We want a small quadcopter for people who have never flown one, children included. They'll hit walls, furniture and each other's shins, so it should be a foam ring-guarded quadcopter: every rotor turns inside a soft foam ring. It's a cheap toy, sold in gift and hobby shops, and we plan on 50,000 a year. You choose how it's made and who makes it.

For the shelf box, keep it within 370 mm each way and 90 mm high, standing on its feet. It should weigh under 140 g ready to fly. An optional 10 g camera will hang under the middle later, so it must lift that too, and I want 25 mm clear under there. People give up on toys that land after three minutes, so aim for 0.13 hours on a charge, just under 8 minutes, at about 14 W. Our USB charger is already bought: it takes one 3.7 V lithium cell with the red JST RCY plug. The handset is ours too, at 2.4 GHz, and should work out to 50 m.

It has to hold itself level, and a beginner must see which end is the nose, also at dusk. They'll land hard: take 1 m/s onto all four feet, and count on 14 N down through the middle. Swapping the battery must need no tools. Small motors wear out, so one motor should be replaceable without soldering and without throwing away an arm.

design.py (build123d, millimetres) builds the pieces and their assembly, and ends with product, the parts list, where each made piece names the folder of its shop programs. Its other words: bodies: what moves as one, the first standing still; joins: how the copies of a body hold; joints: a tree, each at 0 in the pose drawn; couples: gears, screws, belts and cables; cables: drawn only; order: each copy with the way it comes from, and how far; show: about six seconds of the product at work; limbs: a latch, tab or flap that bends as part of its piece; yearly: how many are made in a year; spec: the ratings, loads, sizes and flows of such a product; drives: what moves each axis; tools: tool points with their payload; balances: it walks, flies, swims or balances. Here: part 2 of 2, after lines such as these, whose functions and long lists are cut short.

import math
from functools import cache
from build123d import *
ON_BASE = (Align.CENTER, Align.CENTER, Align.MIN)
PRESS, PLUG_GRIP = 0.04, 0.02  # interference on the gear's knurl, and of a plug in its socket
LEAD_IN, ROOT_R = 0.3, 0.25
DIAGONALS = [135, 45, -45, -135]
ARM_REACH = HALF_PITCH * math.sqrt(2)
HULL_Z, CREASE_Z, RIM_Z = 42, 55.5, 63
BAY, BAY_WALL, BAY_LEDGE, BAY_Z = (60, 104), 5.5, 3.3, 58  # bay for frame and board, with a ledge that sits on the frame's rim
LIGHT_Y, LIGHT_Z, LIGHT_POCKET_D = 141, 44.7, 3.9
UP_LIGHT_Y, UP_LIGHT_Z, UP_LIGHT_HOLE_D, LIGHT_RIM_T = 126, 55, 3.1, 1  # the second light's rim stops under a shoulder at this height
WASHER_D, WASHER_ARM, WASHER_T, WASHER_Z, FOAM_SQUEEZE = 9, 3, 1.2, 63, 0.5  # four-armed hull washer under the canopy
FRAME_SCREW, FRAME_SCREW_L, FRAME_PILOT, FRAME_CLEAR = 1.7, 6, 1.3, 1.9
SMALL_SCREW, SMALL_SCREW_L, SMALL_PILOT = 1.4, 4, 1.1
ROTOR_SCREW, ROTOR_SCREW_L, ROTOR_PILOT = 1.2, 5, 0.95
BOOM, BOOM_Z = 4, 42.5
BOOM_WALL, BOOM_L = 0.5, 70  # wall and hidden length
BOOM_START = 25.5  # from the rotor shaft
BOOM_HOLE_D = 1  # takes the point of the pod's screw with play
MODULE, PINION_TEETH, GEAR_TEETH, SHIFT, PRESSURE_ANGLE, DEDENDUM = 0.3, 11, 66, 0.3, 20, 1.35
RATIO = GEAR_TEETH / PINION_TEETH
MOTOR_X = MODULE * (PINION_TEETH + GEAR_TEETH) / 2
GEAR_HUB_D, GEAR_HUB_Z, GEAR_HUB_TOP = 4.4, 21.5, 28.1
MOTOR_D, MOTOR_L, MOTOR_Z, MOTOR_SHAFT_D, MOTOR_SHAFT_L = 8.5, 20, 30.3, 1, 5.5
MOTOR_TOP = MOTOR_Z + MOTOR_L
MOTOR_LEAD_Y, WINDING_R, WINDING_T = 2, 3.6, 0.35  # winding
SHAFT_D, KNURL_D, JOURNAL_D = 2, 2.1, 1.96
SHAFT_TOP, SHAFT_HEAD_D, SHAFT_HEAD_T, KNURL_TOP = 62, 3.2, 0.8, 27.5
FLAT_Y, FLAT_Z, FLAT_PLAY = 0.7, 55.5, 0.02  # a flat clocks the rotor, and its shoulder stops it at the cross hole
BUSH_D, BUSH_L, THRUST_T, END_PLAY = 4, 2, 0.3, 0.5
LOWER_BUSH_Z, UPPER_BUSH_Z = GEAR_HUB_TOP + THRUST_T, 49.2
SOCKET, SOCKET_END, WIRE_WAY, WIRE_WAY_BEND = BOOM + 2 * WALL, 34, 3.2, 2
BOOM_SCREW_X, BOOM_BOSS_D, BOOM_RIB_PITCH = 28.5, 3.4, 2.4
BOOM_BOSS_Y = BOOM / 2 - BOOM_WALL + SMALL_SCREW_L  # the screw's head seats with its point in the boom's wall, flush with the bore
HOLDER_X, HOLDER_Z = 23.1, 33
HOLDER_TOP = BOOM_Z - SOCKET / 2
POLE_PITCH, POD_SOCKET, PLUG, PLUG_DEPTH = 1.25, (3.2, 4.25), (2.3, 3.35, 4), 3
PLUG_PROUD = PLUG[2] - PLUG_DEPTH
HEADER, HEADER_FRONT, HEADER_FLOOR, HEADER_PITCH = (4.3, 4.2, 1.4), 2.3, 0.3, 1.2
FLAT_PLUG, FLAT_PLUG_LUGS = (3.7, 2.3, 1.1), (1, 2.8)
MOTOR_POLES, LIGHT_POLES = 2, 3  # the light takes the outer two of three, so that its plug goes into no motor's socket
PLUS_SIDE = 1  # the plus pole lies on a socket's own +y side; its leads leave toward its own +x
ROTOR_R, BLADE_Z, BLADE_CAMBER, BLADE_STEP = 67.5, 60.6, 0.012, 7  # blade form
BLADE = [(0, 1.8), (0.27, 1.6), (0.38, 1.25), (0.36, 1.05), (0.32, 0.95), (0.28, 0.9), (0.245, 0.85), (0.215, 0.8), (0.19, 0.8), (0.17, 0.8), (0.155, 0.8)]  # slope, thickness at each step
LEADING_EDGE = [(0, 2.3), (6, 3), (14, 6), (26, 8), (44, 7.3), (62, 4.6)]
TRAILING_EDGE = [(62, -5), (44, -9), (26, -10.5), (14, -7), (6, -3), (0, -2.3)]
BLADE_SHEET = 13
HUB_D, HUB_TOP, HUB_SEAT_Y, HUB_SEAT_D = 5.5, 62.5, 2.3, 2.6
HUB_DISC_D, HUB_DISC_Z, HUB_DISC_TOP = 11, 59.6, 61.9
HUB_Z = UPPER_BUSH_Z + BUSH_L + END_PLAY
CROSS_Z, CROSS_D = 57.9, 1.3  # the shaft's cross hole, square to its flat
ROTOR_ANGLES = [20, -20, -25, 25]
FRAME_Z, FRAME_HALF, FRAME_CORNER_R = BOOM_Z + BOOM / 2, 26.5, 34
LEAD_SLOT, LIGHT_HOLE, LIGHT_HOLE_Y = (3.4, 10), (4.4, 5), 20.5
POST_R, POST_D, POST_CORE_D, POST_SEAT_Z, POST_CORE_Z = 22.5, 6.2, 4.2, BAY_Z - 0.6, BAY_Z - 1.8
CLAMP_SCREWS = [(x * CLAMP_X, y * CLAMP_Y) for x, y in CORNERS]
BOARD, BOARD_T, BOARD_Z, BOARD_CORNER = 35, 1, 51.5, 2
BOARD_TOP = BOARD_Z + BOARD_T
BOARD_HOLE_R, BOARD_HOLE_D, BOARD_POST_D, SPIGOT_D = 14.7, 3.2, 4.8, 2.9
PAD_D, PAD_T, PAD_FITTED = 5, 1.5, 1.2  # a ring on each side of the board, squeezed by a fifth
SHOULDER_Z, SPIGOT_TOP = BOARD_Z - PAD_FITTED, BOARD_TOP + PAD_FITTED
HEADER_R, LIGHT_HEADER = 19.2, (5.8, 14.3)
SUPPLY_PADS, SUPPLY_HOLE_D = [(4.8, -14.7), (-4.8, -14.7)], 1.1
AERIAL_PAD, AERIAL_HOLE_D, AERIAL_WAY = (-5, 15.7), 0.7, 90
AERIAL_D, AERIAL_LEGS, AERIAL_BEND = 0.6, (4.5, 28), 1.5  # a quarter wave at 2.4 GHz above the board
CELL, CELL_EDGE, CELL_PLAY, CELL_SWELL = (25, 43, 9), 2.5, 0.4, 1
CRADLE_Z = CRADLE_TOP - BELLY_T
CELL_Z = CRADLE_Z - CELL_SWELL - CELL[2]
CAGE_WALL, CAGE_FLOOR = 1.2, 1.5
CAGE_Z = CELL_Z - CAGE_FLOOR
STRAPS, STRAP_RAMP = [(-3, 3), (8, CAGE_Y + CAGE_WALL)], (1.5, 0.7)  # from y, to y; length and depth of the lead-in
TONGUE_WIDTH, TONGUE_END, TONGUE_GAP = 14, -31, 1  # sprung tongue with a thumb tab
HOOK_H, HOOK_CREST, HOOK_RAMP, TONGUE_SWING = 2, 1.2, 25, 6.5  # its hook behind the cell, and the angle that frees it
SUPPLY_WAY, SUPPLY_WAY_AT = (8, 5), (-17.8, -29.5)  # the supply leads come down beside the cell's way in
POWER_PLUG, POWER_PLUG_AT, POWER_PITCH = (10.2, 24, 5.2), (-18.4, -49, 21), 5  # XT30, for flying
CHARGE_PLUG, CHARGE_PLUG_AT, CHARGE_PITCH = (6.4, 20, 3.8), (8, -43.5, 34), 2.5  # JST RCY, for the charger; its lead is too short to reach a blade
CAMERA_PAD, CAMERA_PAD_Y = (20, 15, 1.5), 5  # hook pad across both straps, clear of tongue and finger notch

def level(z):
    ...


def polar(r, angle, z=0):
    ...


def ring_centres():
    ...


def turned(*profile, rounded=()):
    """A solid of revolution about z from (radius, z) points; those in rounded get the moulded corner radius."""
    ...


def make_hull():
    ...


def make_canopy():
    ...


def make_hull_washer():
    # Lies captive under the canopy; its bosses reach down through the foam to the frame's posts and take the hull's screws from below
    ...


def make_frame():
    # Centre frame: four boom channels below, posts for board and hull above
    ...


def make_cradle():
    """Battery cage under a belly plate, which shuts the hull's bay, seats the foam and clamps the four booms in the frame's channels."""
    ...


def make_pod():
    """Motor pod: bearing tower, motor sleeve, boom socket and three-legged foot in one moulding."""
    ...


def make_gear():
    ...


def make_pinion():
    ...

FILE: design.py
def shaft_profile(journal_d=JOURNAL_D):
    """Head, knurled seat for the gear, journal and chamfered end."""
    head_z, head_r = GEAR_HUB_Z - SHAFT_HEAD_T, SHAFT_HEAD_D / 2
    return [(0, head_z), (head_r - 0.25, head_z), (head_r, head_z + 0.25), (head_r, GEAR_HUB_Z), (KNURL_D / 2 + 0.15, GEAR_HUB_Z), (KNURL_D / 2, GEAR_HUB_Z + 0.15), (KNURL_D / 2, KNURL_TOP),
            (journal_d / 2, KNURL_TOP + 0.1), (journal_d / 2, SHAFT_TOP - LEAD_IN), (journal_d / 2 - LEAD_IN, SHAFT_TOP), (0, SHAFT_TOP)]


def make_shaft():
    with BuildPart() as shaft:
        with BuildSketch(Plane.XZ):
            Polygon(*shaft_profile(), align=None)
        revolve(axis=Axis.Z)
        with Locations((0, FLAT_Y, FLAT_Z)):
            Box(SHAFT_D, SHAFT_D, SHAFT_TOP - FLAT_Z, align=(Align.CENTER, Align.MIN, Align.MIN), mode=Mode.SUBTRACT)
        with Locations(Plane.XZ * Pos(0, CROSS_Z)):
            Cylinder(CROSS_D / 2, 2 * SHAFT_D, mode=Mode.SUBTRACT)
    return shaft.part


def blade_stations():
    """(x, slope, thickness) across both blades; the edge that leads anticlockwise is the higher."""
    steps = len(BLADE) - 1
    return [(k * BLADE_STEP, math.copysign(BLADE[abs(k)][0], k), BLADE[abs(k)][1]) for k in range(-steps, steps + 1)]


def camber_line(slope, lift=0.0):
    return [(y, BLADE_Z + slope * y - BLADE_CAMBER * y * y + lift) for y in (-BLADE_SHEET, 0, BLADE_SHEET)]


def hub_cross_room():
    # Pilot hole and seat of the rotor's cross screw
    with BuildPart() as room:
        with BuildSketch(Plane.XZ.offset(-HUB_SEAT_Y)):
            with Locations((0, CROSS_Z)):
                Circle(HUB_SEAT_D / 2)
        extrude(amount=-2)
        with Locations(Plane.XZ * Pos(0, CROSS_Z)):
            Cylinder(ROTOR_PILOT / 2, HUB_D + 0.4)
    return room.part


@cache
def make_rotor_ccw():
    hub_r, bore = HUB_D / 2, SHAFT_D / 2
    hub = turned((0, HUB_Z), (hub_r - 0.4, HUB_Z), (hub_r - 0.1, HUB_Z + 0.3), (hub_r, HUB_DISC_Z - 0.3), (hub_r + 0.3, HUB_DISC_Z), (HUB_DISC_D / 2, HUB_DISC_Z),
                 (HUB_DISC_D / 2, HUB_DISC_TOP - 0.4), (HUB_DISC_D / 2 - 0.4, HUB_DISC_TOP), (hub_r - 0.5, HUB_TOP), (0, HUB_TOP))
    round_way = turned((0, HUB_Z), (bore + LEAD_IN, HUB_Z), (bore, HUB_Z + LEAD_IN), (bore, HUB_TOP), (0, HUB_TOP))
    with BuildPart() as way:
        add(round_way)
        with Locations((0, FLAT_Y + FLAT_PLAY, FLAT_Z)):
            Box(SHAFT_D, SHAFT_D, HUB_TOP - FLAT_Z, align=(Align.CENTER, Align.MIN, Align.MIN), mode=Mode.SUBTRACT)
    cross = hub_cross_room()
    with BuildSketch() as blade:
        with BuildLine():
            Spline(*LEADING_EDGE, (ROTOR_R, 0), *TRAILING_EDGE)
            Line(TRAILING_EDGE[-1], LEADING_EDGE[0])
        make_face()
    with BuildPart() as rotor:
        # A twisted, cambered sheet, trimmed to the blades' plan
        for x, slope, thick in blade_stations():
            with BuildSketch(Plane.YZ.offset(x)):
                with BuildLine():
                    back, face = camber_line(slope, thick / 2), camber_line(slope, -thick / 2)
                    ThreePointArc(*back)
                    Line(back[-1], face[-1])
                    ThreePointArc(*face[::-1])
                    Line(face[0], back[0])
                make_face()
        loft()
        with BuildSketch(level(HUB_Z - 5)):
            with PolarLocations(0, 2):
                add(blade.sketch)
        extrude(amount=25, mode=Mode.INTERSECT)
        add(hub)
        add([way.part, cross], mode=Mode.SUBTRACT)
    return rotor.part


@cache
def make_rotor_cw():
    other_hand = make_rotor_ccw()
    with BuildPart() as rotor:
        mirror(other_hand, about=Plane.YZ)
    return rotor.part


def header_places():
    """The motors' sockets on top of the board."""
    return [Rot(0, 0, a) * Pos(HEADER_R, 0) for a in DIAGONALS]


def make_board():
    # Flight control board, bare
    with BuildPart() as board:
        with BuildSketch():
            RectangleRounded(BOARD, BOARD, BOARD_CORNER)
        extrude(amount=BOARD_T)
        with PolarLocations(BOARD_HOLE_R, 4):
            Hole(BOARD_HOLE_D / 2)
        with Locations(*SUPPLY_PADS):
            Hole(SUPPLY_HOLE_D / 2)
        with Locations(AERIAL_PAD):
            Hole(AERIAL_HOLE_D / 2)
    return board.part


def make_aerial():
    # Bent wire that lies in the hull's bay
    up, out = AERIAL_LEGS
    with BuildPart() as aerial:
        with BuildLine() as line:
            FilletPolyline((0, 0, 0), (0, 0, up), (out, 0, up), radius=AERIAL_BEND)
        with BuildSketch():
            Circle(AERIAL_D / 2)
        sweep(path=line.wire())
    return aerial.part


def make_board_pad():
    # Soft ring that keeps the motors' buzz from the inertial sensor
    with BuildPart() as pad:
        Cylinder(PAD_D / 2, PAD_T, align=ON_BASE)
        Hole(SPIGOT_D / 2)
    return pad.part


# Bought parts
def make_boom():
    """Pultruded carbon-fibre tube, which comes cut to length; the pod's screw locks it by a hole, since a point pressed on its wall would split it."""
    with BuildPart() as boom:
        with BuildSketch(Plane.YZ):
            Rectangle(BOOM, BOOM)
            Rectangle(BOOM - 2 * BOOM_WALL, BOOM - 2 * BOOM_WALL, mode=Mode.SUBTRACT)
        extrude(amount=BOOM_L)
        # Drilled through one wall at assembly, with a carbide drill and the pod's pilot hole as its guide
        with BuildSketch(Plane.XZ):
            with Locations((BOOM_SCREW_X - BOOM_START, 0)):
                Circle(BOOM_HOLE_D / 2)
        extrude(amount=BOOM / 2, mode=Mode.SUBTRACT)
    return boom.part


def winding(play=0.0):
    # The coreless motor's cup of copper, which turns between magnet and can
    inner, outer, rim, floor = WINDING_R - WINDING_T - play, WINDING_R + play, 3 - play, MOTOR_L - 4
    return turned((inner, rim), (outer, rim), (outer, floor + 0.8 + play), (0, floor + 0.8 + play), (0, floor - play), (inner, floor - play))


def make_motor_can():
    gap = winding(0.15)
    with BuildPart() as can:
        Cylinder(MOTOR_D / 2, MOTOR_L, align=ON_BASE)
        chamfer(can.edges().filter_by(GeomType.CIRCLE), LEAD_IN)
        Cylinder(MOTOR_SHAFT_D / 2 + 0.02, MOTOR_L - 2, align=ON_BASE, mode=Mode.SUBTRACT)
        add(gap, mode=Mode.SUBTRACT)
    return can.part


def make_motor_armature():
    cup = winding()
    with BuildPart() as armature:
        add(cup)
        with Locations((0, 0, -MOTOR_SHAFT_L)):
            Cylinder(MOTOR_SHAFT_D / 2, MOTOR_SHAFT_L + MOTOR_L - 2.1, align=ON_BASE)
    return armature.part


def make_bush():
    with BuildPart() as bush:
        Cylinder(BUSH_D / 2, BUSH_L, align=ON_BASE)
        chamfer(bush.edges().filter_by(GeomType.CIRCLE), 0.15)
        Hole(SHAFT_D / 2)
    return bush.part


def make_nylon_washer():
    with BuildPart() as washer:
        Cylinder(2.5, THRUST_T, align=ON_BASE)
        Hole(1.1)
    return washer.part


def make_screw(d, length):
    """Pan-head self-tapping screw with a cross recess."""
    with BuildPart() as screw:
        with BuildSketch(Plane.XZ):
            Polygon((0, -length), (0.09 * d, -length), (d / 2, 0.8 * d - length), (d / 2, 0), (0.95 * d, 0), (0.95 * d, 0.48 * d), (0.65 * d, 0.83 * d), (0, 0.83 * d), align=None)
        revolve(axis=Axis.Z)
        with BuildSketch(level(0.83 * d)):
            Rectangle(d, d / 4)
            Rectangle(d / 4, d)
        extrude(amount=-d / 2, mode=Mode.SUBTRACT)
    return screw.part


def make_plug(grip=PLUG_GRIP):
    """Keyed plug; its leads leave at z = 0, and it goes in toward +z."""
    with BuildPart() as plug:
        with BuildSketch():
            Rectangle(PLUG[0] + grip, PLUG[1] + grip)
            with Locations((-PLUG[0] / 2, 0)):
                Rectangle(0.9, 1.2)
        extrude(amount=PLUG[2])
    return plug.part


def make_pod_socket():
    """In-line socket that hangs below z = 0, mouth down, with its keyway."""
    plug, height = make_plug(0), HOLDER_TOP - HOLDER_Z
    with BuildPart() as socket:
        with Locations((0, 0, -height)):
            Box(*POD_SOCKET, height, align=ON_BASE)
        with Locations((0, 0, -height - PLUG_PROUD)):
            add(plug, mode=Mode.SUBTRACT)
    return socket.part


def make_board_plug(poles=MOTOR_POLES, grip=PLUG_GRIP):
    """Flat plug, as it lies in its socket; two lugs key it and take a pull on its leads."""
    (length, width, height), wider = FLAT_PLUG, (poles - 2) * HEADER_PITCH
    with BuildPart() as plug:
        with BuildSketch(level(HEADER_FLOOR)):
            with Locations((HEADER_FRONT - length, 0)):
                Rectangle(length, width + wider + grip, align=(Align.MIN, Align.CENTER))
                Rectangle(FLAT_PLUG_LUGS[0], FLAT_PLUG_LUGS[1] + wider, align=(Align.MIN, Align.CENTER))
        extrude(amount=height)
    return plug.part


def make_board_socket(poles=MOTOR_POLES):
    """Surface-mounted tray that stands on z = 0, open above and toward +x."""
    (length, width, height), plug = HEADER, make_board_plug(poles, 0)
    with BuildPart() as socket:
        with Locations((HEADER_FRONT, 0)):
            Box(length, width + (poles - 2) * HEADER_PITCH, height, align=(Align.MAX, Align.CENTER, Align.MIN))
        add(plug, mode=Mode.SUBTRACT)
    return socket.part


def make_light_plug():
    return make_board_plug(LIGHT_POLES)


def make_light_socket():
    return make_board_socket(LIGHT_POLES)


def make_battery():
    with BuildPart() as cell:
        Box(*CELL, align=ON_BASE)
        fillet(cell.edges().filter_by(Axis.Y), CELL_EDGE)
        fillet(cell.edges().group_by(Axis.Y)[-1], 0.8)
    return cell.part


def make_power_plug(size=POWER_PLUG):
    """Plug on the battery's lead; its nose points to +y."""
    width, length, height = size
    with BuildPart() as plug:
        Box(width, length / 2, height, align=(Align.CENTER, Align.MAX, Align.CENTER))
        chamfer(plug.edges().filter_by(Axis.Y).group_by(Axis.Z)[-1], 0.6)
        Box(width - 1.4 + PLUG_GRIP, length / 3, height - 1.4 + PLUG_GRIP, align=(Align.CENTER, Align.MIN, Align.CENTER))
    return plug.part


def make_charge_plug():
    return make_power_plug(CHARGE_PLUG)


def make_camera_pad():
    """Self-adhesive hook pad that hangs below z = 0."""
    with BuildPart() as pad:
        Box(*CAMERA_PAD, align=(Align.CENTER, Align.CENTER, Align.MAX))
    return pad.part


def make_power_socket():
    width, length, height = POWER_PLUG
    with BuildPart() as socket:
        Box(width, length / 2, height, align=(Align.CENTER, Align.MIN, Align.CENTER))
        chamfer(socket.edges().filter_by(Axis.Y).group_by(Axis.Z)[-1], 0.6)
        Box(width - 1.4, length / 3, height - 1.4, align=(Align.CENTER, Align.MIN, Align.CENTER), mode=Mode.SUBTRACT)
    return socket.part


def make_led():
    with BuildPart() as led:
        Cylinder(1.5, 5.16, align=ON_BASE)
        fillet(led.edges().sort_by(Axis.Z)[-1], 1.45)
        Cylinder(1.9, LIGHT_RIM_T, align=ON_BASE)
        Box(3, 0.5, 4, align=(Align.CENTER, Align.CENTER, Align.MAX))
    return led.part


def lead(d, colour, corners, place=Location()):
    """A wire on the airframe along straight runs, bent at three diameters and a little more."""
    points, radius = [(place * Pos(*p)).position for p in corners], 3.1 * d
    ways = [(b - a).normalized() for a, b in zip(points, points[1:])]
    through = [(points[0], ways[0])]
    for at, before, after in zip(points[1:], ways, ways[1:]):
        back = radius * math.tan(math.radians(before.get_angle(after)) / 2)
        through += [(at - before * back, before), (at + after * back, after)]
    through.append((points[-1], ways[-1]))
    return {"d": d, "finish": f"{colour} plastic", "through": [["airframe", [round(v, 3) for v in at], [round(v, 4) for v in way]] for at, way in through]}


ARMS = [Pos(x, y) * Rot(0, 0, a + 180) for (x, y), a in zip(ring_centres(), DIAGONALS)]
SPINDLES = [Pos(x, y) * Rot(0, 0, a) for (x, y), a in zip(ring_centres(), ROTOR_ANGLES)]
MOTORS = [arm * Pos(MOTOR_X, 0, MOTOR_Z) for arm in ARMS]

if __name__ == "__main__":
    pod, boom, gear, pinion, shaft = make_pod(), make_boom(), make_gear(), make_pinion(), make_shaft()
    rotor_cw, rotor_ccw = make_rotor_cw(), make_rotor_ccw()
    can, armature, bush, nylon_washer = make_motor_can(), make_motor_armature(), make_bush(), make_nylon_washer()
    board_pad, plug, pod_socket = make_board_pad(), make_plug(), make_pod_socket()
    board_plug, board_socket, led = make_board_plug(), make_board_socket(), make_led()
    frame_screw, small_screw, rotor_screw = make_screw(FRAME_SCREW, FRAME_SCREW_L), make_screw(SMALL_SCREW, SMALL_SCREW_L), make_screw(ROTOR_SCREW, ROTOR_SCREW_L)
    quarters = range(0, 360, 90)
    assembly = Compound(children=[
        Location() * make_frame(),  # Centre frame-1
        Location() * make_cradle(),  # Battery cradle-1
        Location() * make_hull(),  # Hull-1
        Location() * make_canopy(),  # Canopy-1
        Pos(0, 0, WASHER_Z) * make_hull_washer(),  # Hull washer-1
        *[Pos(polar(POST_R, a, POST_CORE_Z)) * Rot(180, 0, 0) * frame_screw for a in quarters],  # Hull screw
        *[Pos(x, y, CRADLE_Z) * Rot(180, 0, 0) * frame_screw for x, y in CLAMP_SCREWS],  # Cradle screw
        Pos(0, 0, BOARD_Z) * make_board(),  # Control board-1
        Pos(*AERIAL_PAD, BOARD_Z) * Rot(0, 0, AERIAL_WAY) * make_aerial(),  # Aerial-1
        *[Pos(polar(BOARD_HOLE_R, a, z - (PAD_T - PAD_FITTED) / 2)) * board_pad for z in (SHOULDER_Z, BOARD_TOP) for a in quarters],  # Board pad
        *[Pos(polar(BOARD_HOLE_R, a, SPIGOT_TOP)) * nylon_washer for a in quarters],  # Board washer
        *[Pos(polar(BOARD_HOLE_R, a, SPIGOT_TOP + THRUST_T)) * small_screw for a in quarters],  # Board screw
        *[Pos(0, 0, BOARD_TOP) * place * board_socket for place in header_places()],  # Board socket
        *[Pos(0, 0, BOARD_TOP) * place * board_plug for place in header_places()],  # Board plug
        Pos(*LIGHT_HEADER, BOARD_TOP) * Rot(0, 0, 90) * make_light_socket(),  # Light socket-1
        Pos(*LIGHT_HEADER, BOARD_TOP) * Rot(0, 0, 90) * make_light_plug(),  # Light plug-1
        *[arm * Pos(BOOM_START, 0, BOOM_Z) * boom for arm in ARMS],  # Boom
        *[arm * pod for arm in ARMS],  # Pod
        *[arm * Pos(BOOM_SCREW_X, -BOOM_BOSS_Y, BOOM_Z) * Rot(90, 0, 0) * small_screw for arm in ARMS],  # Boom screw
        *[arm * Pos(HOLDER_X, 0, HOLDER_TOP) * pod_socket for arm in ARMS],  # Pod socket
        *[arm * Pos(HOLDER_X, 0, HOLDER_Z - PLUG_PROUD) * plug for arm in ARMS],  # Motor plug
        *[motor * can for motor in MOTORS[0::2]],  # Motor can
        *[motor * armature for motor in MOTORS[0::2]],  # Motor armature
        *[motor * can for motor in MOTORS[1::2]],  # CCW motor can
        *[motor * armature for motor in MOTORS[1::2]],  # CCW motor armature
        *[arm * Pos(MOTOR_X, 0, MOTOR_Z - MOTOR_SHAFT_L) * Rot(0, 0, 180) * pinion for arm in ARMS],  # Pinion
        *[arm * Rot(0, 0, 180 / GEAR_TEETH) * gear for arm in ARMS],  # Main gear
        *[arm * Pos(0, 0, LOWER_BUSH_Z) * bush for arm in ARMS],  # Lower bush
        *[arm * Pos(0, 0, UPPER_BUSH_Z) * bush for arm in ARMS],  # Upper bush
        *[arm * Pos(0, 0, GEAR_HUB_TOP) * nylon_washer for arm in ARMS],  # Thrust washer
        *[spindle * shaft for spindle in SPINDLES],  # Rotor shaft
        SPINDLES[0] * rotor_cw,  # Front rotor CW-1
        SPINDLES[1] * rotor_ccw,  # Front rotor CCW-1
        SPINDLES[2] * rotor_cw,  # Rear rotor CW-1
        SPINDLES[3] * rotor_ccw,  # Rear rotor CCW-1
        *[spindle * Pos(0, HUB_SEAT_Y, CROSS_Z) * Rot(-90, 0, 0) * rotor_screw for spindle in SPINDLES],  # Rotor screw
        Pos(0, 0, CELL_Z) * make_battery(),  # Battery-1
        Pos(*POWER_PLUG_AT) * make_power_plug(),  # Battery plug-1
        Pos(*POWER_PLUG_AT) * make_power_socket(),  # Supply socket-1
        Pos(*CHARGE_PLUG_AT) * Rot(0, 0, 180) * make_charge_plug(),  # Charging plug-1
        Pos(0, CAMERA_PAD_Y, CAGE_Z) * make_camera_pad(),  # Camera pad-1
        Pos(0, LIGHT_Y, LIGHT_Z) * Rot(180, 0, 90) * led,  # Nose light-1
        Pos(0, UP_LIGHT_Y, UP_LIGHT_Z - LIGHT_RIM_T) * Rot(0, 0, 90) * led,  # Nose light-2
    ])

NUMBERS = (1, 2, 3, 4)
ROTORS = ["Front rotor CW-1", "Front rotor CCW-1", "Rear rotor CW-1", "Rear rotor CCW-1"]
TURNING = [-1, 1, -1, 1]  # along z: the way that gives lift
# A motor's hand is seen from its shaft, which points down: through one gear stage a clockwise motor turns its rotor clockwise from above.
CANS = ["Motor can-1", "CCW motor can-1", "Motor can-2", "CCW motor can-2"]
ARMATURES = ["Motor armature-1", "CCW motor armature-1", "Motor armature-2", "CCW motor armature-2"]
UP, DOWN = [0, 0, 1], [0, 0, -1]
# N m at the rotor. Under load the cell leaves 3.45 V at the motor, which gives 6 mN m at 5600 rpm and 1.8 A, for 0.5 N of thrust; a hover takes 3.5 mN m
HOVER_TORQUE, FULL_TORQUE, FULL_RPM = 0.0035, 0.006, 5600


def each(name, count=4):
    return [f"{name}-{n}" for n in range(1, count + 1)]


def way(place, x, y, z):
    return list(Vector(x, y, z).rotate(Axis.Z, place.orientation.Z))


def arm_steps(n):
    arm = ARMS[n - 1]
    return [
        {"group": f"motor {n}", "steps": [{"put": [CANS[n - 1], ARMATURES[n - 1]]}, {"put": [f"Pinion-{n}"], "from": DOWN, "travel": 8}]},
        {"group": f"spindle {n}", "steps": [{"put": [f"Rotor shaft-{n}"]}, {"put": [f"Main gear-{n}"], "from": UP, "travel": 45}, {"put": [f"Thrust washer-{n}"], "from": UP, "travel": 40}]},
        {"group": f"arm {n}", "steps": [
            {"put": [f"Pod-{n}"]},
            {"put": [f"Lower bush-{n}"], "from": DOWN, "travel": 35},
            {"put": [f"Upper bush-{n}"], "from": UP, "travel": 8},
            {"put": [f"@motor {n}"], "from": UP, "travel": 30},
            {"put": [f"@spindle {n}"], "from": DOWN, "travel": 65},
            {"put": [ROTORS[n - 1]], "from": UP, "travel": 15},
            {"put": [f"Rotor screw-{n}"], "from": way(SPINDLES[n - 1], 0, 1, 0), "travel": 10},
            # The boom is pushed home, drilled and blown clean while it is empty.
            {"put": [f"Boom-{n}"], "from": way(arm, 1, 0, 0), "travel": 12},
            # The boom's lead comes finished: its flat plug goes first, up the holder, round the elbow and through the boom.
            {"put": [f"Pod socket-{n}"], "from": DOWN, "travel": 12},
            {"put": [f"Boom screw-{n}"], "from": way(arm, 0, -1, 0), "travel": 8},
            {"put": [f"Motor plug-{n}"], "from": DOWN, "travel": 8}]},
        {"put": [f"@arm {n}"], "from": DOWN, "travel": 30}]


# Leads: 28 AWG through the booms and on the motors, 22 AWG from the cell, 32 AWG to the light
BOOM_WIRE, MOTOR_WIRE, SUPPLY_WIRE, LIGHT_WIRE = 0.6, 0.7, 1.5, 0.6
WIRE_COLOURS = {-1: ("red", "blue"), 1: ("white", "black")}  # plus, minus
DROP_X, DROP_Y, LOOP = MOTOR_X + 5.2, SOCKET / 2 + 0.7, 2.6
RISE_R, LOOP_R, LOOP_Z = 14, 29, 48.5  # a boom's lead rises through the frame's window and loops round the board's corner
LEAD_Z = BOARD_TOP + HEADER_FLOOR + FLAT_PLUG[2] / 2
TAIL_LOOP, PLUG_END = 6, POWER_PLUG[1] / 2
cables = []
for diagonal, turning in zip(DIAGONALS, TURNING):
    # Both pairs of an arm are laid out as its socket on the board lies, x outward, so that plus keeps its side from the board to the motor.
    outward, holder, drop, motor = Rot(0, 0, diagonal), ARM_REACH - HOLDER_X, ARM_REACH - DROP_X, ARM_REACH - MOTOR_X
    for side, colour in zip((PLUS_SIDE, -PLUS_SIDE), WIRE_COLOURS[turning]):
        pin, pole, plug_z = side * HEADER_PITCH / 2, side * POLE_PITCH / 2, HOLDER_Z - PLUG_PROUD
        cables.append(lead(BOOM_WIRE, colour, [(HEADER_R + HEADER_FRONT, pin, LEAD_Z), (LOOP_R, pin, LEAD_Z), (LOOP_R, pin, LOOP_Z), (RISE_R, pin, LOOP_Z), (RISE_R, pin, BOOM_Z),
                                               (holder, pole, BOOM_Z), (holder, pole, HOLDER_TOP)], outward))
        cables.append(lead(MOTOR_WIRE, colour, [(holder, pole, plug_z), (holder, pole, plug_z - LOOP), (drop, side * DROP_Y, plug_z - LOOP), (drop, side * DROP_Y, MOTOR_TOP + LOOP),
                                                (motor, side * MOTOR_LEAD_Y, MOTOR_TOP + LOOP), (motor, side * MOTOR_LEAD_Y, MOTOR_TOP)], outward))
for (x, y), side, colour in zip(SUPPLY_PADS, (1, -1), ("red", "black")):
    pole, (plug_x, plug_y, plug_z), cell_z = side * POWER_PITCH / 2, POWER_PLUG_AT, CELL_Z + CELL[2] / 2
    drop_x, drop_y, loop_y = plug_x + pole, SUPPLY_WAY_AT[1] - side * 0.9, plug_y - PLUG_END - TAIL_LOOP
    cables.append(lead(SUPPLY_WIRE, colour, [(x, y, BOARD_Z), (x, y, BOOM_Z), (x, drop_y, BOOM_Z), (drop_x, drop_y, BOOM_Z), (drop_x, drop_y, plug_z), (drop_x, plug_y + PLUG_END, plug_z)]))
    cables.append(lead(SUPPLY_WIRE, colour, [(pole, -CELL[1] / 2, cell_z), (pole, loop_y, cell_z), (drop_x, loop_y, plug_z), (drop_x, plug_y - PLUG_END, plug_z)]))
    charge_x, charge_y, charge_z = CHARGE_PLUG_AT
    charge_x += side * CHARGE_PITCH / 2
    cables.append(lead(SUPPLY_WIRE, colour, [(charge_x, -CELL[1] / 2, charge_z), (charge_x, charge_y + CHARGE_PLUG[1] / 2, charge_z)]))
    (x, y), lane, low_z = LIGHT_HEADER, -side * PLUS_SIDE * 0.55, HULL_Z + 1.3
    x -= side * PLUS_SIDE * (LIGHT_POLES - 1) * HEADER_PITCH / 2
    cables.append(lead(LIGHT_WIRE, colour, [(x, y + HEADER_FRONT, LEAD_Z), (x, LIGHT_HOLE_Y, LEAD_Z), (x, LIGHT_HOLE_Y, low_z), (x, FRAME_HALF + 2, low_z), (lane, BAY[1] / 2 - 8, low_z),
                                            (lane, LIGHT_Y - 20, low_z), (lane, LIGHT_Y - 10, LIGHT_Z + 3), (lane, LIGHT_Y + side * 1.2, LIGHT_Z + 3)]))
    # From the first light's legs back to the second's
    link_y, link_z = UP_LIGHT_Y + side * 0.9, LIGHT_Z + 3.7
    cables.append(lead(LIGHT_WIRE, colour, [(lane, LIGHT_Y + side * 1.2, link_z), (lane, link_y, link_z), (lane, link_y, UP_LIGHT_Z - LIGHT_RIM_T - 2)]))

MOTOR_NAME = "coreless DC motor 8520 3.7 V 2 A, 50000 rpm at no load, 0.55 ohm, plain 1 mm shaft"
CW_MOTOR, CCW_MOTOR = f"{MOTOR_NAME}, clockwise (red plus, blue minus)", f"{MOTOR_NAME}, anticlockwise (white plus, black minus)"
BUSH_PIECE = {"bought": "oil-impregnated sintered bronze bush 2x4x2", "material": "sintered bronze", "finish": "bronze", "grams": 0.13}
FRAME_SCREW_PIECE = {"bought": f"TAPPING {FRAME_SCREW}x{FRAME_SCREW_L}"}
SMALL_SCREW_PIECE = {"bought": f"TAPPING {SMALL_SCREW}x{SMALL_SCREW_L}"}

product = {
    "name": "Foam ring-guarded quadcopter",
    "yearly": 50000,
    "pieces": {
        "Hull": {"folder": "hull", "material": "foam", "finish": "#2b2b2e plastic"},
        "Canopy": {"folder": "canopy", "material": "PVC", "finish": "#9a9ea6 plastic"},
        "Hull washer": {"folder": "hull_washer", "material": "ABS", "finish": "black plastic"},
        "Centre frame": {"folder": "frame", "material": "ABS", "finish": "black plastic"},
        "Battery cradle": {"folder": "cradle", "material": "ABS", "finish": "black plastic"},
        "Pod": {"folder": "pod", "material": "ABS", "finish": "black plastic"},
        "Main gear": {"folder": "gear", "material": "acetal (POM)", "finish": "white plastic"},
        "Pinion": {"folder": "pinion", "material": "PA6", "finish": "white plastic"},
        "Rotor shaft": {"folder": "shaft", "material": "stainless steel 304", "finish": "stainless steel"},
        "Front rotor CW": {"folder": "rotor_cw", "material": "PP", "finish": "#f2601c plastic"},
        "Front rotor CCW": {"folder": "rotor_ccw", "material": "PP", "finish": "#f2601c plastic"},
        "Rear rotor CW": {"folder": "rotor_cw", "material": "PP", "finish": "#9aa0aa plastic"},
        "Rear rotor CCW": {"folder": "rotor_ccw", "material": "PP", "finish": "#9aa0aa plastic"},
        "Control board": {"folder": "board", "material": "FR4", "finish": "green plastic"},
        "Aerial": {"folder": "aerial", "material": "copper", "finish": "tin"},
        "Board pad": {"folder": "board_pad", "material": "silicone", "finish": "grey rubber"},
        "Boom": {"bought": f"pultruded carbon-fibre square tube {BOOM}x{BOOM}x{BOOM_WALL}, cut to {BOOM_L}", "material": "carbon fibre", "finish": "black plastic", "grams": 0.76},
        "Motor can": {"bought": CW_MOTOR, "material": "steel", "finish": "nickel steel", "grams": 4.1},
        "Motor armature": {"bought": CW_MOTOR, "material": "steel", "finish": "copper", "grams": 0.8},
        "CCW motor can": {"bought": CCW_MOTOR, "material": "steel", "finish": "nickel steel", "grams": 4.1},
        "CCW motor armature": {"bought": CCW_MOTOR, "material": "steel", "finish": "copper", "grams": 0.8},
        "Lower bush": BUSH_PIECE,
        "Upper bush": BUSH_PIECE,
        "Thrust washer": {"bought": "NYLON M2"},
        "Board washer": {"bought": "NYLON M2"},
        "Hull screw": FRAME_SCREW_PIECE,
        "Cradle screw": FRAME_SCREW_PIECE,
        "Board screw": SMALL_SCREW_PIECE,
        "Boom screw": SMALL_SCREW_PIECE,
        "Rotor screw": {"bought": f"TAPPING {ROTOR_SCREW}x{ROTOR_SCREW_L}"},
        "Board socket": {"bought": "board socket 1.2 mm 2-pole 2.5 A (JST BM02B-ACHSS)", "material": "PA6", "finish": "white plastic", "grams": 0.06},
        "Pod socket": {"bought": "in-line socket 1.25 mm 2-pole 2.5 A (Molex PicoBlade 51047)", "material": "PA6", "finish": "black plastic", "grams": 0.08},
        "Board plug": {"bought": "flat plug 1.2 mm 2-pole 2.5 A (JST ACHR-02V-S)", "material": "PA6", "finish": "white plastic", "grams": 0.04},
        "Light socket": {"bought": "board socket 1.2 mm 3-pole 2 A (JST BM03B-ACHSS)", "material": "PA6", "finish": "white plastic", "grams": 0.08},
        "Light plug": {"bought": "flat plug 1.2 mm 3-pole 2 A (JST ACHR-03V-S)", "material": "PA6", "finish": "white plastic", "grams": 0.05},
        "Motor plug": {"bought": "plug 1.25 mm 2-pole 2.5 A (Molex PicoBlade 51021)", "material": "PA6", "finish": "black plastic", "grams": 0.04},
        "Battery": {"bought": "lithium polymer battery 3.7 V 650 mAh 25C with protection board and thermistor", "finish": "silver plastic", "grams": 18},
        "Battery plug": {"bought": "battery plug 2-pole 15 A, socket contacts (Amass XT30U-F)", "material": "PA6", "finish": "#f2c21c plastic", "grams": 0.9},
        "Supply socket": {"bought": "battery socket 2-pole 15 A, pin contacts (Amass XT30U-M)", "material": "PA6", "finish": "#f2c21c plastic", "grams": 0.9},
        "Charging plug": {"bought": "battery plug 2-pole (JST RCY)", "material": "PA6", "finish": "red plastic", "grams": 0.3},
        "Camera pad": {"bought": "self-adhesive hook pad 20x15x1.5 (hook-and-loop)", "material": "PA6", "finish": "black plastic", "grams": 0.2},
        "Nose light": {"bought": "LED 3", "finish": "#7a5cff plastic"},
    },
    "bodies": {
        "airframe": ["Centre frame-1"],
        **{f"rotor {n}": [ROTORS[n - 1], f"Rotor shaft-{n}", f"Main gear-{n}", f"Rotor screw-{n}", f"Thrust washer-{n}"] for n in NUMBERS},
        **{f"motor {n}": [ARMATURES[n - 1], f"Pinion-{n}"] for n in NUMBERS},
    },
    "joins": [
        # The canopy is held for good by double-sided tape for polypropylene, and comes off with the hull; the lights by hot melt
        ["Canopy-1", "Hull-1", "glue"], ["Nose light-1", "Hull-1", "glue"], ["Nose light-2", "Hull-1", "glue"],
        ["Camera pad-1", "Battery cradle-1", "glue"],
        ["Battery-1", "Battery cradle-1", "snap"],
        *[[part, "Control board-1", "solder"] for part in each("Board socket") + ["Light socket-1", "Aerial-1"]],
        ["Battery plug-1", "Supply socket-1", "press"], ["Light plug-1", "Light socket-1", "press"],
        *[[plug, socket, "press"] for plug, socket in zip(each("Board plug") + each("Motor plug"), each("Board socket") + each("Pod socket"))],
        *[[f"{name}-{n}", f"Pod-{n}", "press"] for n in NUMBERS for name in ("Lower bush", "Upper bush", "Pod socket", "Boom")],
        *[[can, pod, "snap"] for can, pod in zip(CANS, each("Pod"))],
        *[[f"Pinion-{n}", ARMATURES[n - 1], "press"] for n in NUMBERS],
        *[[f"Main gear-{n}", f"Rotor shaft-{n}", "press"] for n in NUMBERS],
        *[[f"Boom-{n}", "Centre frame-1", "press"] for n in NUMBERS],
        *[[f"Boom-{n}", "Battery cradle-1", "clamp"] for n in NUMBERS],
    ],
    "joints": [
        *[{"name": f"rotor {n}", "type": "hinge", "on": "airframe", "moves": f"rotor {n}", "at": list((ARMS[n - 1] * Pos(0, 0, BOOM_Z)).position), "axis": [0, 0, TURNING[n - 1]]} for n in NUMBERS],
        *[{"name": f"motor {n}", "type": "hinge", "on": "airframe", "moves": f"motor {n}", "at": list((ARMS[n - 1] * Pos(MOTOR_X, 0, BOOM_Z)).position), "axis": [0, 0, TURNING[n - 1]]} for n in NUMBERS],
    ],
    "limbs": [{"name": "battery catch", "of": "Battery cradle-1", "at": [0, STRAPS[0][0], CELL_Z - CAGE_FLOOR / 2], "axis": [1, 0, 0], "range": [0, TONGUE_SWING],
               "box": [[-TONGUE_WIDTH / 2 - 1, TONGUE_END - 1, CAGE_Z - 1], [TONGUE_WIDTH / 2 + 1, STRAPS[0][0], CELL_Z + HOOK_H + 1]]}],
    "couples": [{"follows": f"motor {n}", "drive": f"rotor {n}", "ratio": -RATIO, "between": [f"Pinion-{n}", f"Main gear-{n}"]} for n in NUMBERS],
    "drives": [{"joint": f"rotor {n}", "by": [CANS[n - 1], ARMATURES[n - 1]], "rated": HOVER_TORQUE, "peak": FULL_TORQUE, "speed": FULL_RPM * 6, "brake": False} for n in NUMBERS],
    "tools": [{"on": "Battery cradle-1", "at": [0, 0, CAGE_Z], "payload_kg": 0.01}],
    "balances": True,

    # VBAT: the 3.7 V cell, 4 A in a hover and 8 A for seconds, through its protection board, the XT30 plug and the 22 AWG pair to J6. Pulling that plug stops the drives.
    # The XT30 is rated for 15 A lasting. The red JST RCY plug that these cells are sold with is rated for 3 A, and serves the charger only.
    # The return passes the shunt R11, which U1 reads through the amplifier U5: a blocked motor draws 3 A more than its throttle asks, and U1 cuts all four within 0.2 s.
    # +3V0: regulator U4 from VBAT, 40 mA, for the controller U1, the amplifier U5, the inertial sensor U2 and the radio U3 with its wire aerial on TP5.
    # Motors 1 to 4: 2 A each from VBAT, switched by Q1 to Q4 (5 A) with diodes D1 to D4, through J1 to J4, the pair inside each boom, and the plug at each pod.
    # Nose lights: 10 mA each from VBAT, in parallel, switched by Q5, through the three-pole J5 and the pair in the hull's slit. There are no brakes or encoders.
    "cables": cables,
    "order": [
        {"put": ["Centre frame-1"]},
        *[step for n in NUMBERS for step in arm_steps(n)],
        {"put": each("Board pad"), "from": UP, "travel": 15},
        {"group": "board", "steps": [{"put": ["Control board-1"]}, {"put": each("Board socket") + ["Light socket-1"], "from": UP, "travel": 6}, {"put": ["Aerial-1"], "from": UP, "travel": 6}]},
        {"put": ["@board"], "from": UP, "travel": 20},
        {"put": each("Board pad", 8)[4:], "from": UP, "travel": 15},
        {"put": each("Board washer"), "from": UP, "travel": 15},
        {"put": each("Board screw"), "from": UP, "travel": 15},
        # With the top still open, a fingertip presses each plug down into its socket; the lights hang through the frame until the hull is on.
        {"put": each("Board plug") + ["Light plug-1"], "from": UP, "travel": 6},
        {"group": "hull", "steps": [{"put": ["Hull-1"]}, {"put": ["Hull washer-1"], "from": UP, "travel": 25}, {"put": ["Canopy-1"], "from": UP, "travel": 25}]},
        {"put": ["@hull"], "from": UP, "travel": 35},
        {"put": each("Hull screw"), "from": DOWN, "travel": 25},
        {"put": each("Nose light", 2), "from": DOWN, "travel": 20},
        {"put": ["Battery cradle-1"], "from": DOWN, "travel": 15},
        {"put": each("Cradle screw"), "from": DOWN, "travel": 15},
        {"put": ["Camera pad-1"], "from": DOWN, "travel": 10},
        {"put": ["Supply socket-1"], "from": DOWN, "travel": 10},
        {"put": ["Battery-1"], "from": [0, -1, 0], "travel": 55},
        {"put": ["Battery plug-1"], "from": [0, -1, 0], "travel": 10},
        {"put": ["Charging plug-1"], "from": [0, -1, 0], "travel": 10},
    ],
    "show": [
        {"light": True, "seconds": 0.5},
        {"move": {f"rotor {n}": 360 for n in NUMBERS}, "seconds": 1.5},
        {"move": {f"rotor {n}": 1800 for n in NUMBERS}, "seconds": 2, "steady": True},
        {"move": {f"rotor {n}": 1800 + (1800 if TURNING[n - 1] > 0 else 1080) for n in NUMBERS}, "seconds": 2, "steady": True},
    ],
    # The load is a landing at 1 m/s on all four feet.
    "spec": {"size": [330, 330, None], "grams": 110, "volts": 3.7, "watts": 14, "run_hours": 0.13,
             "loads": [{"on": "Centre frame-1", "newtons": 14, "way": DOWN}]},
}
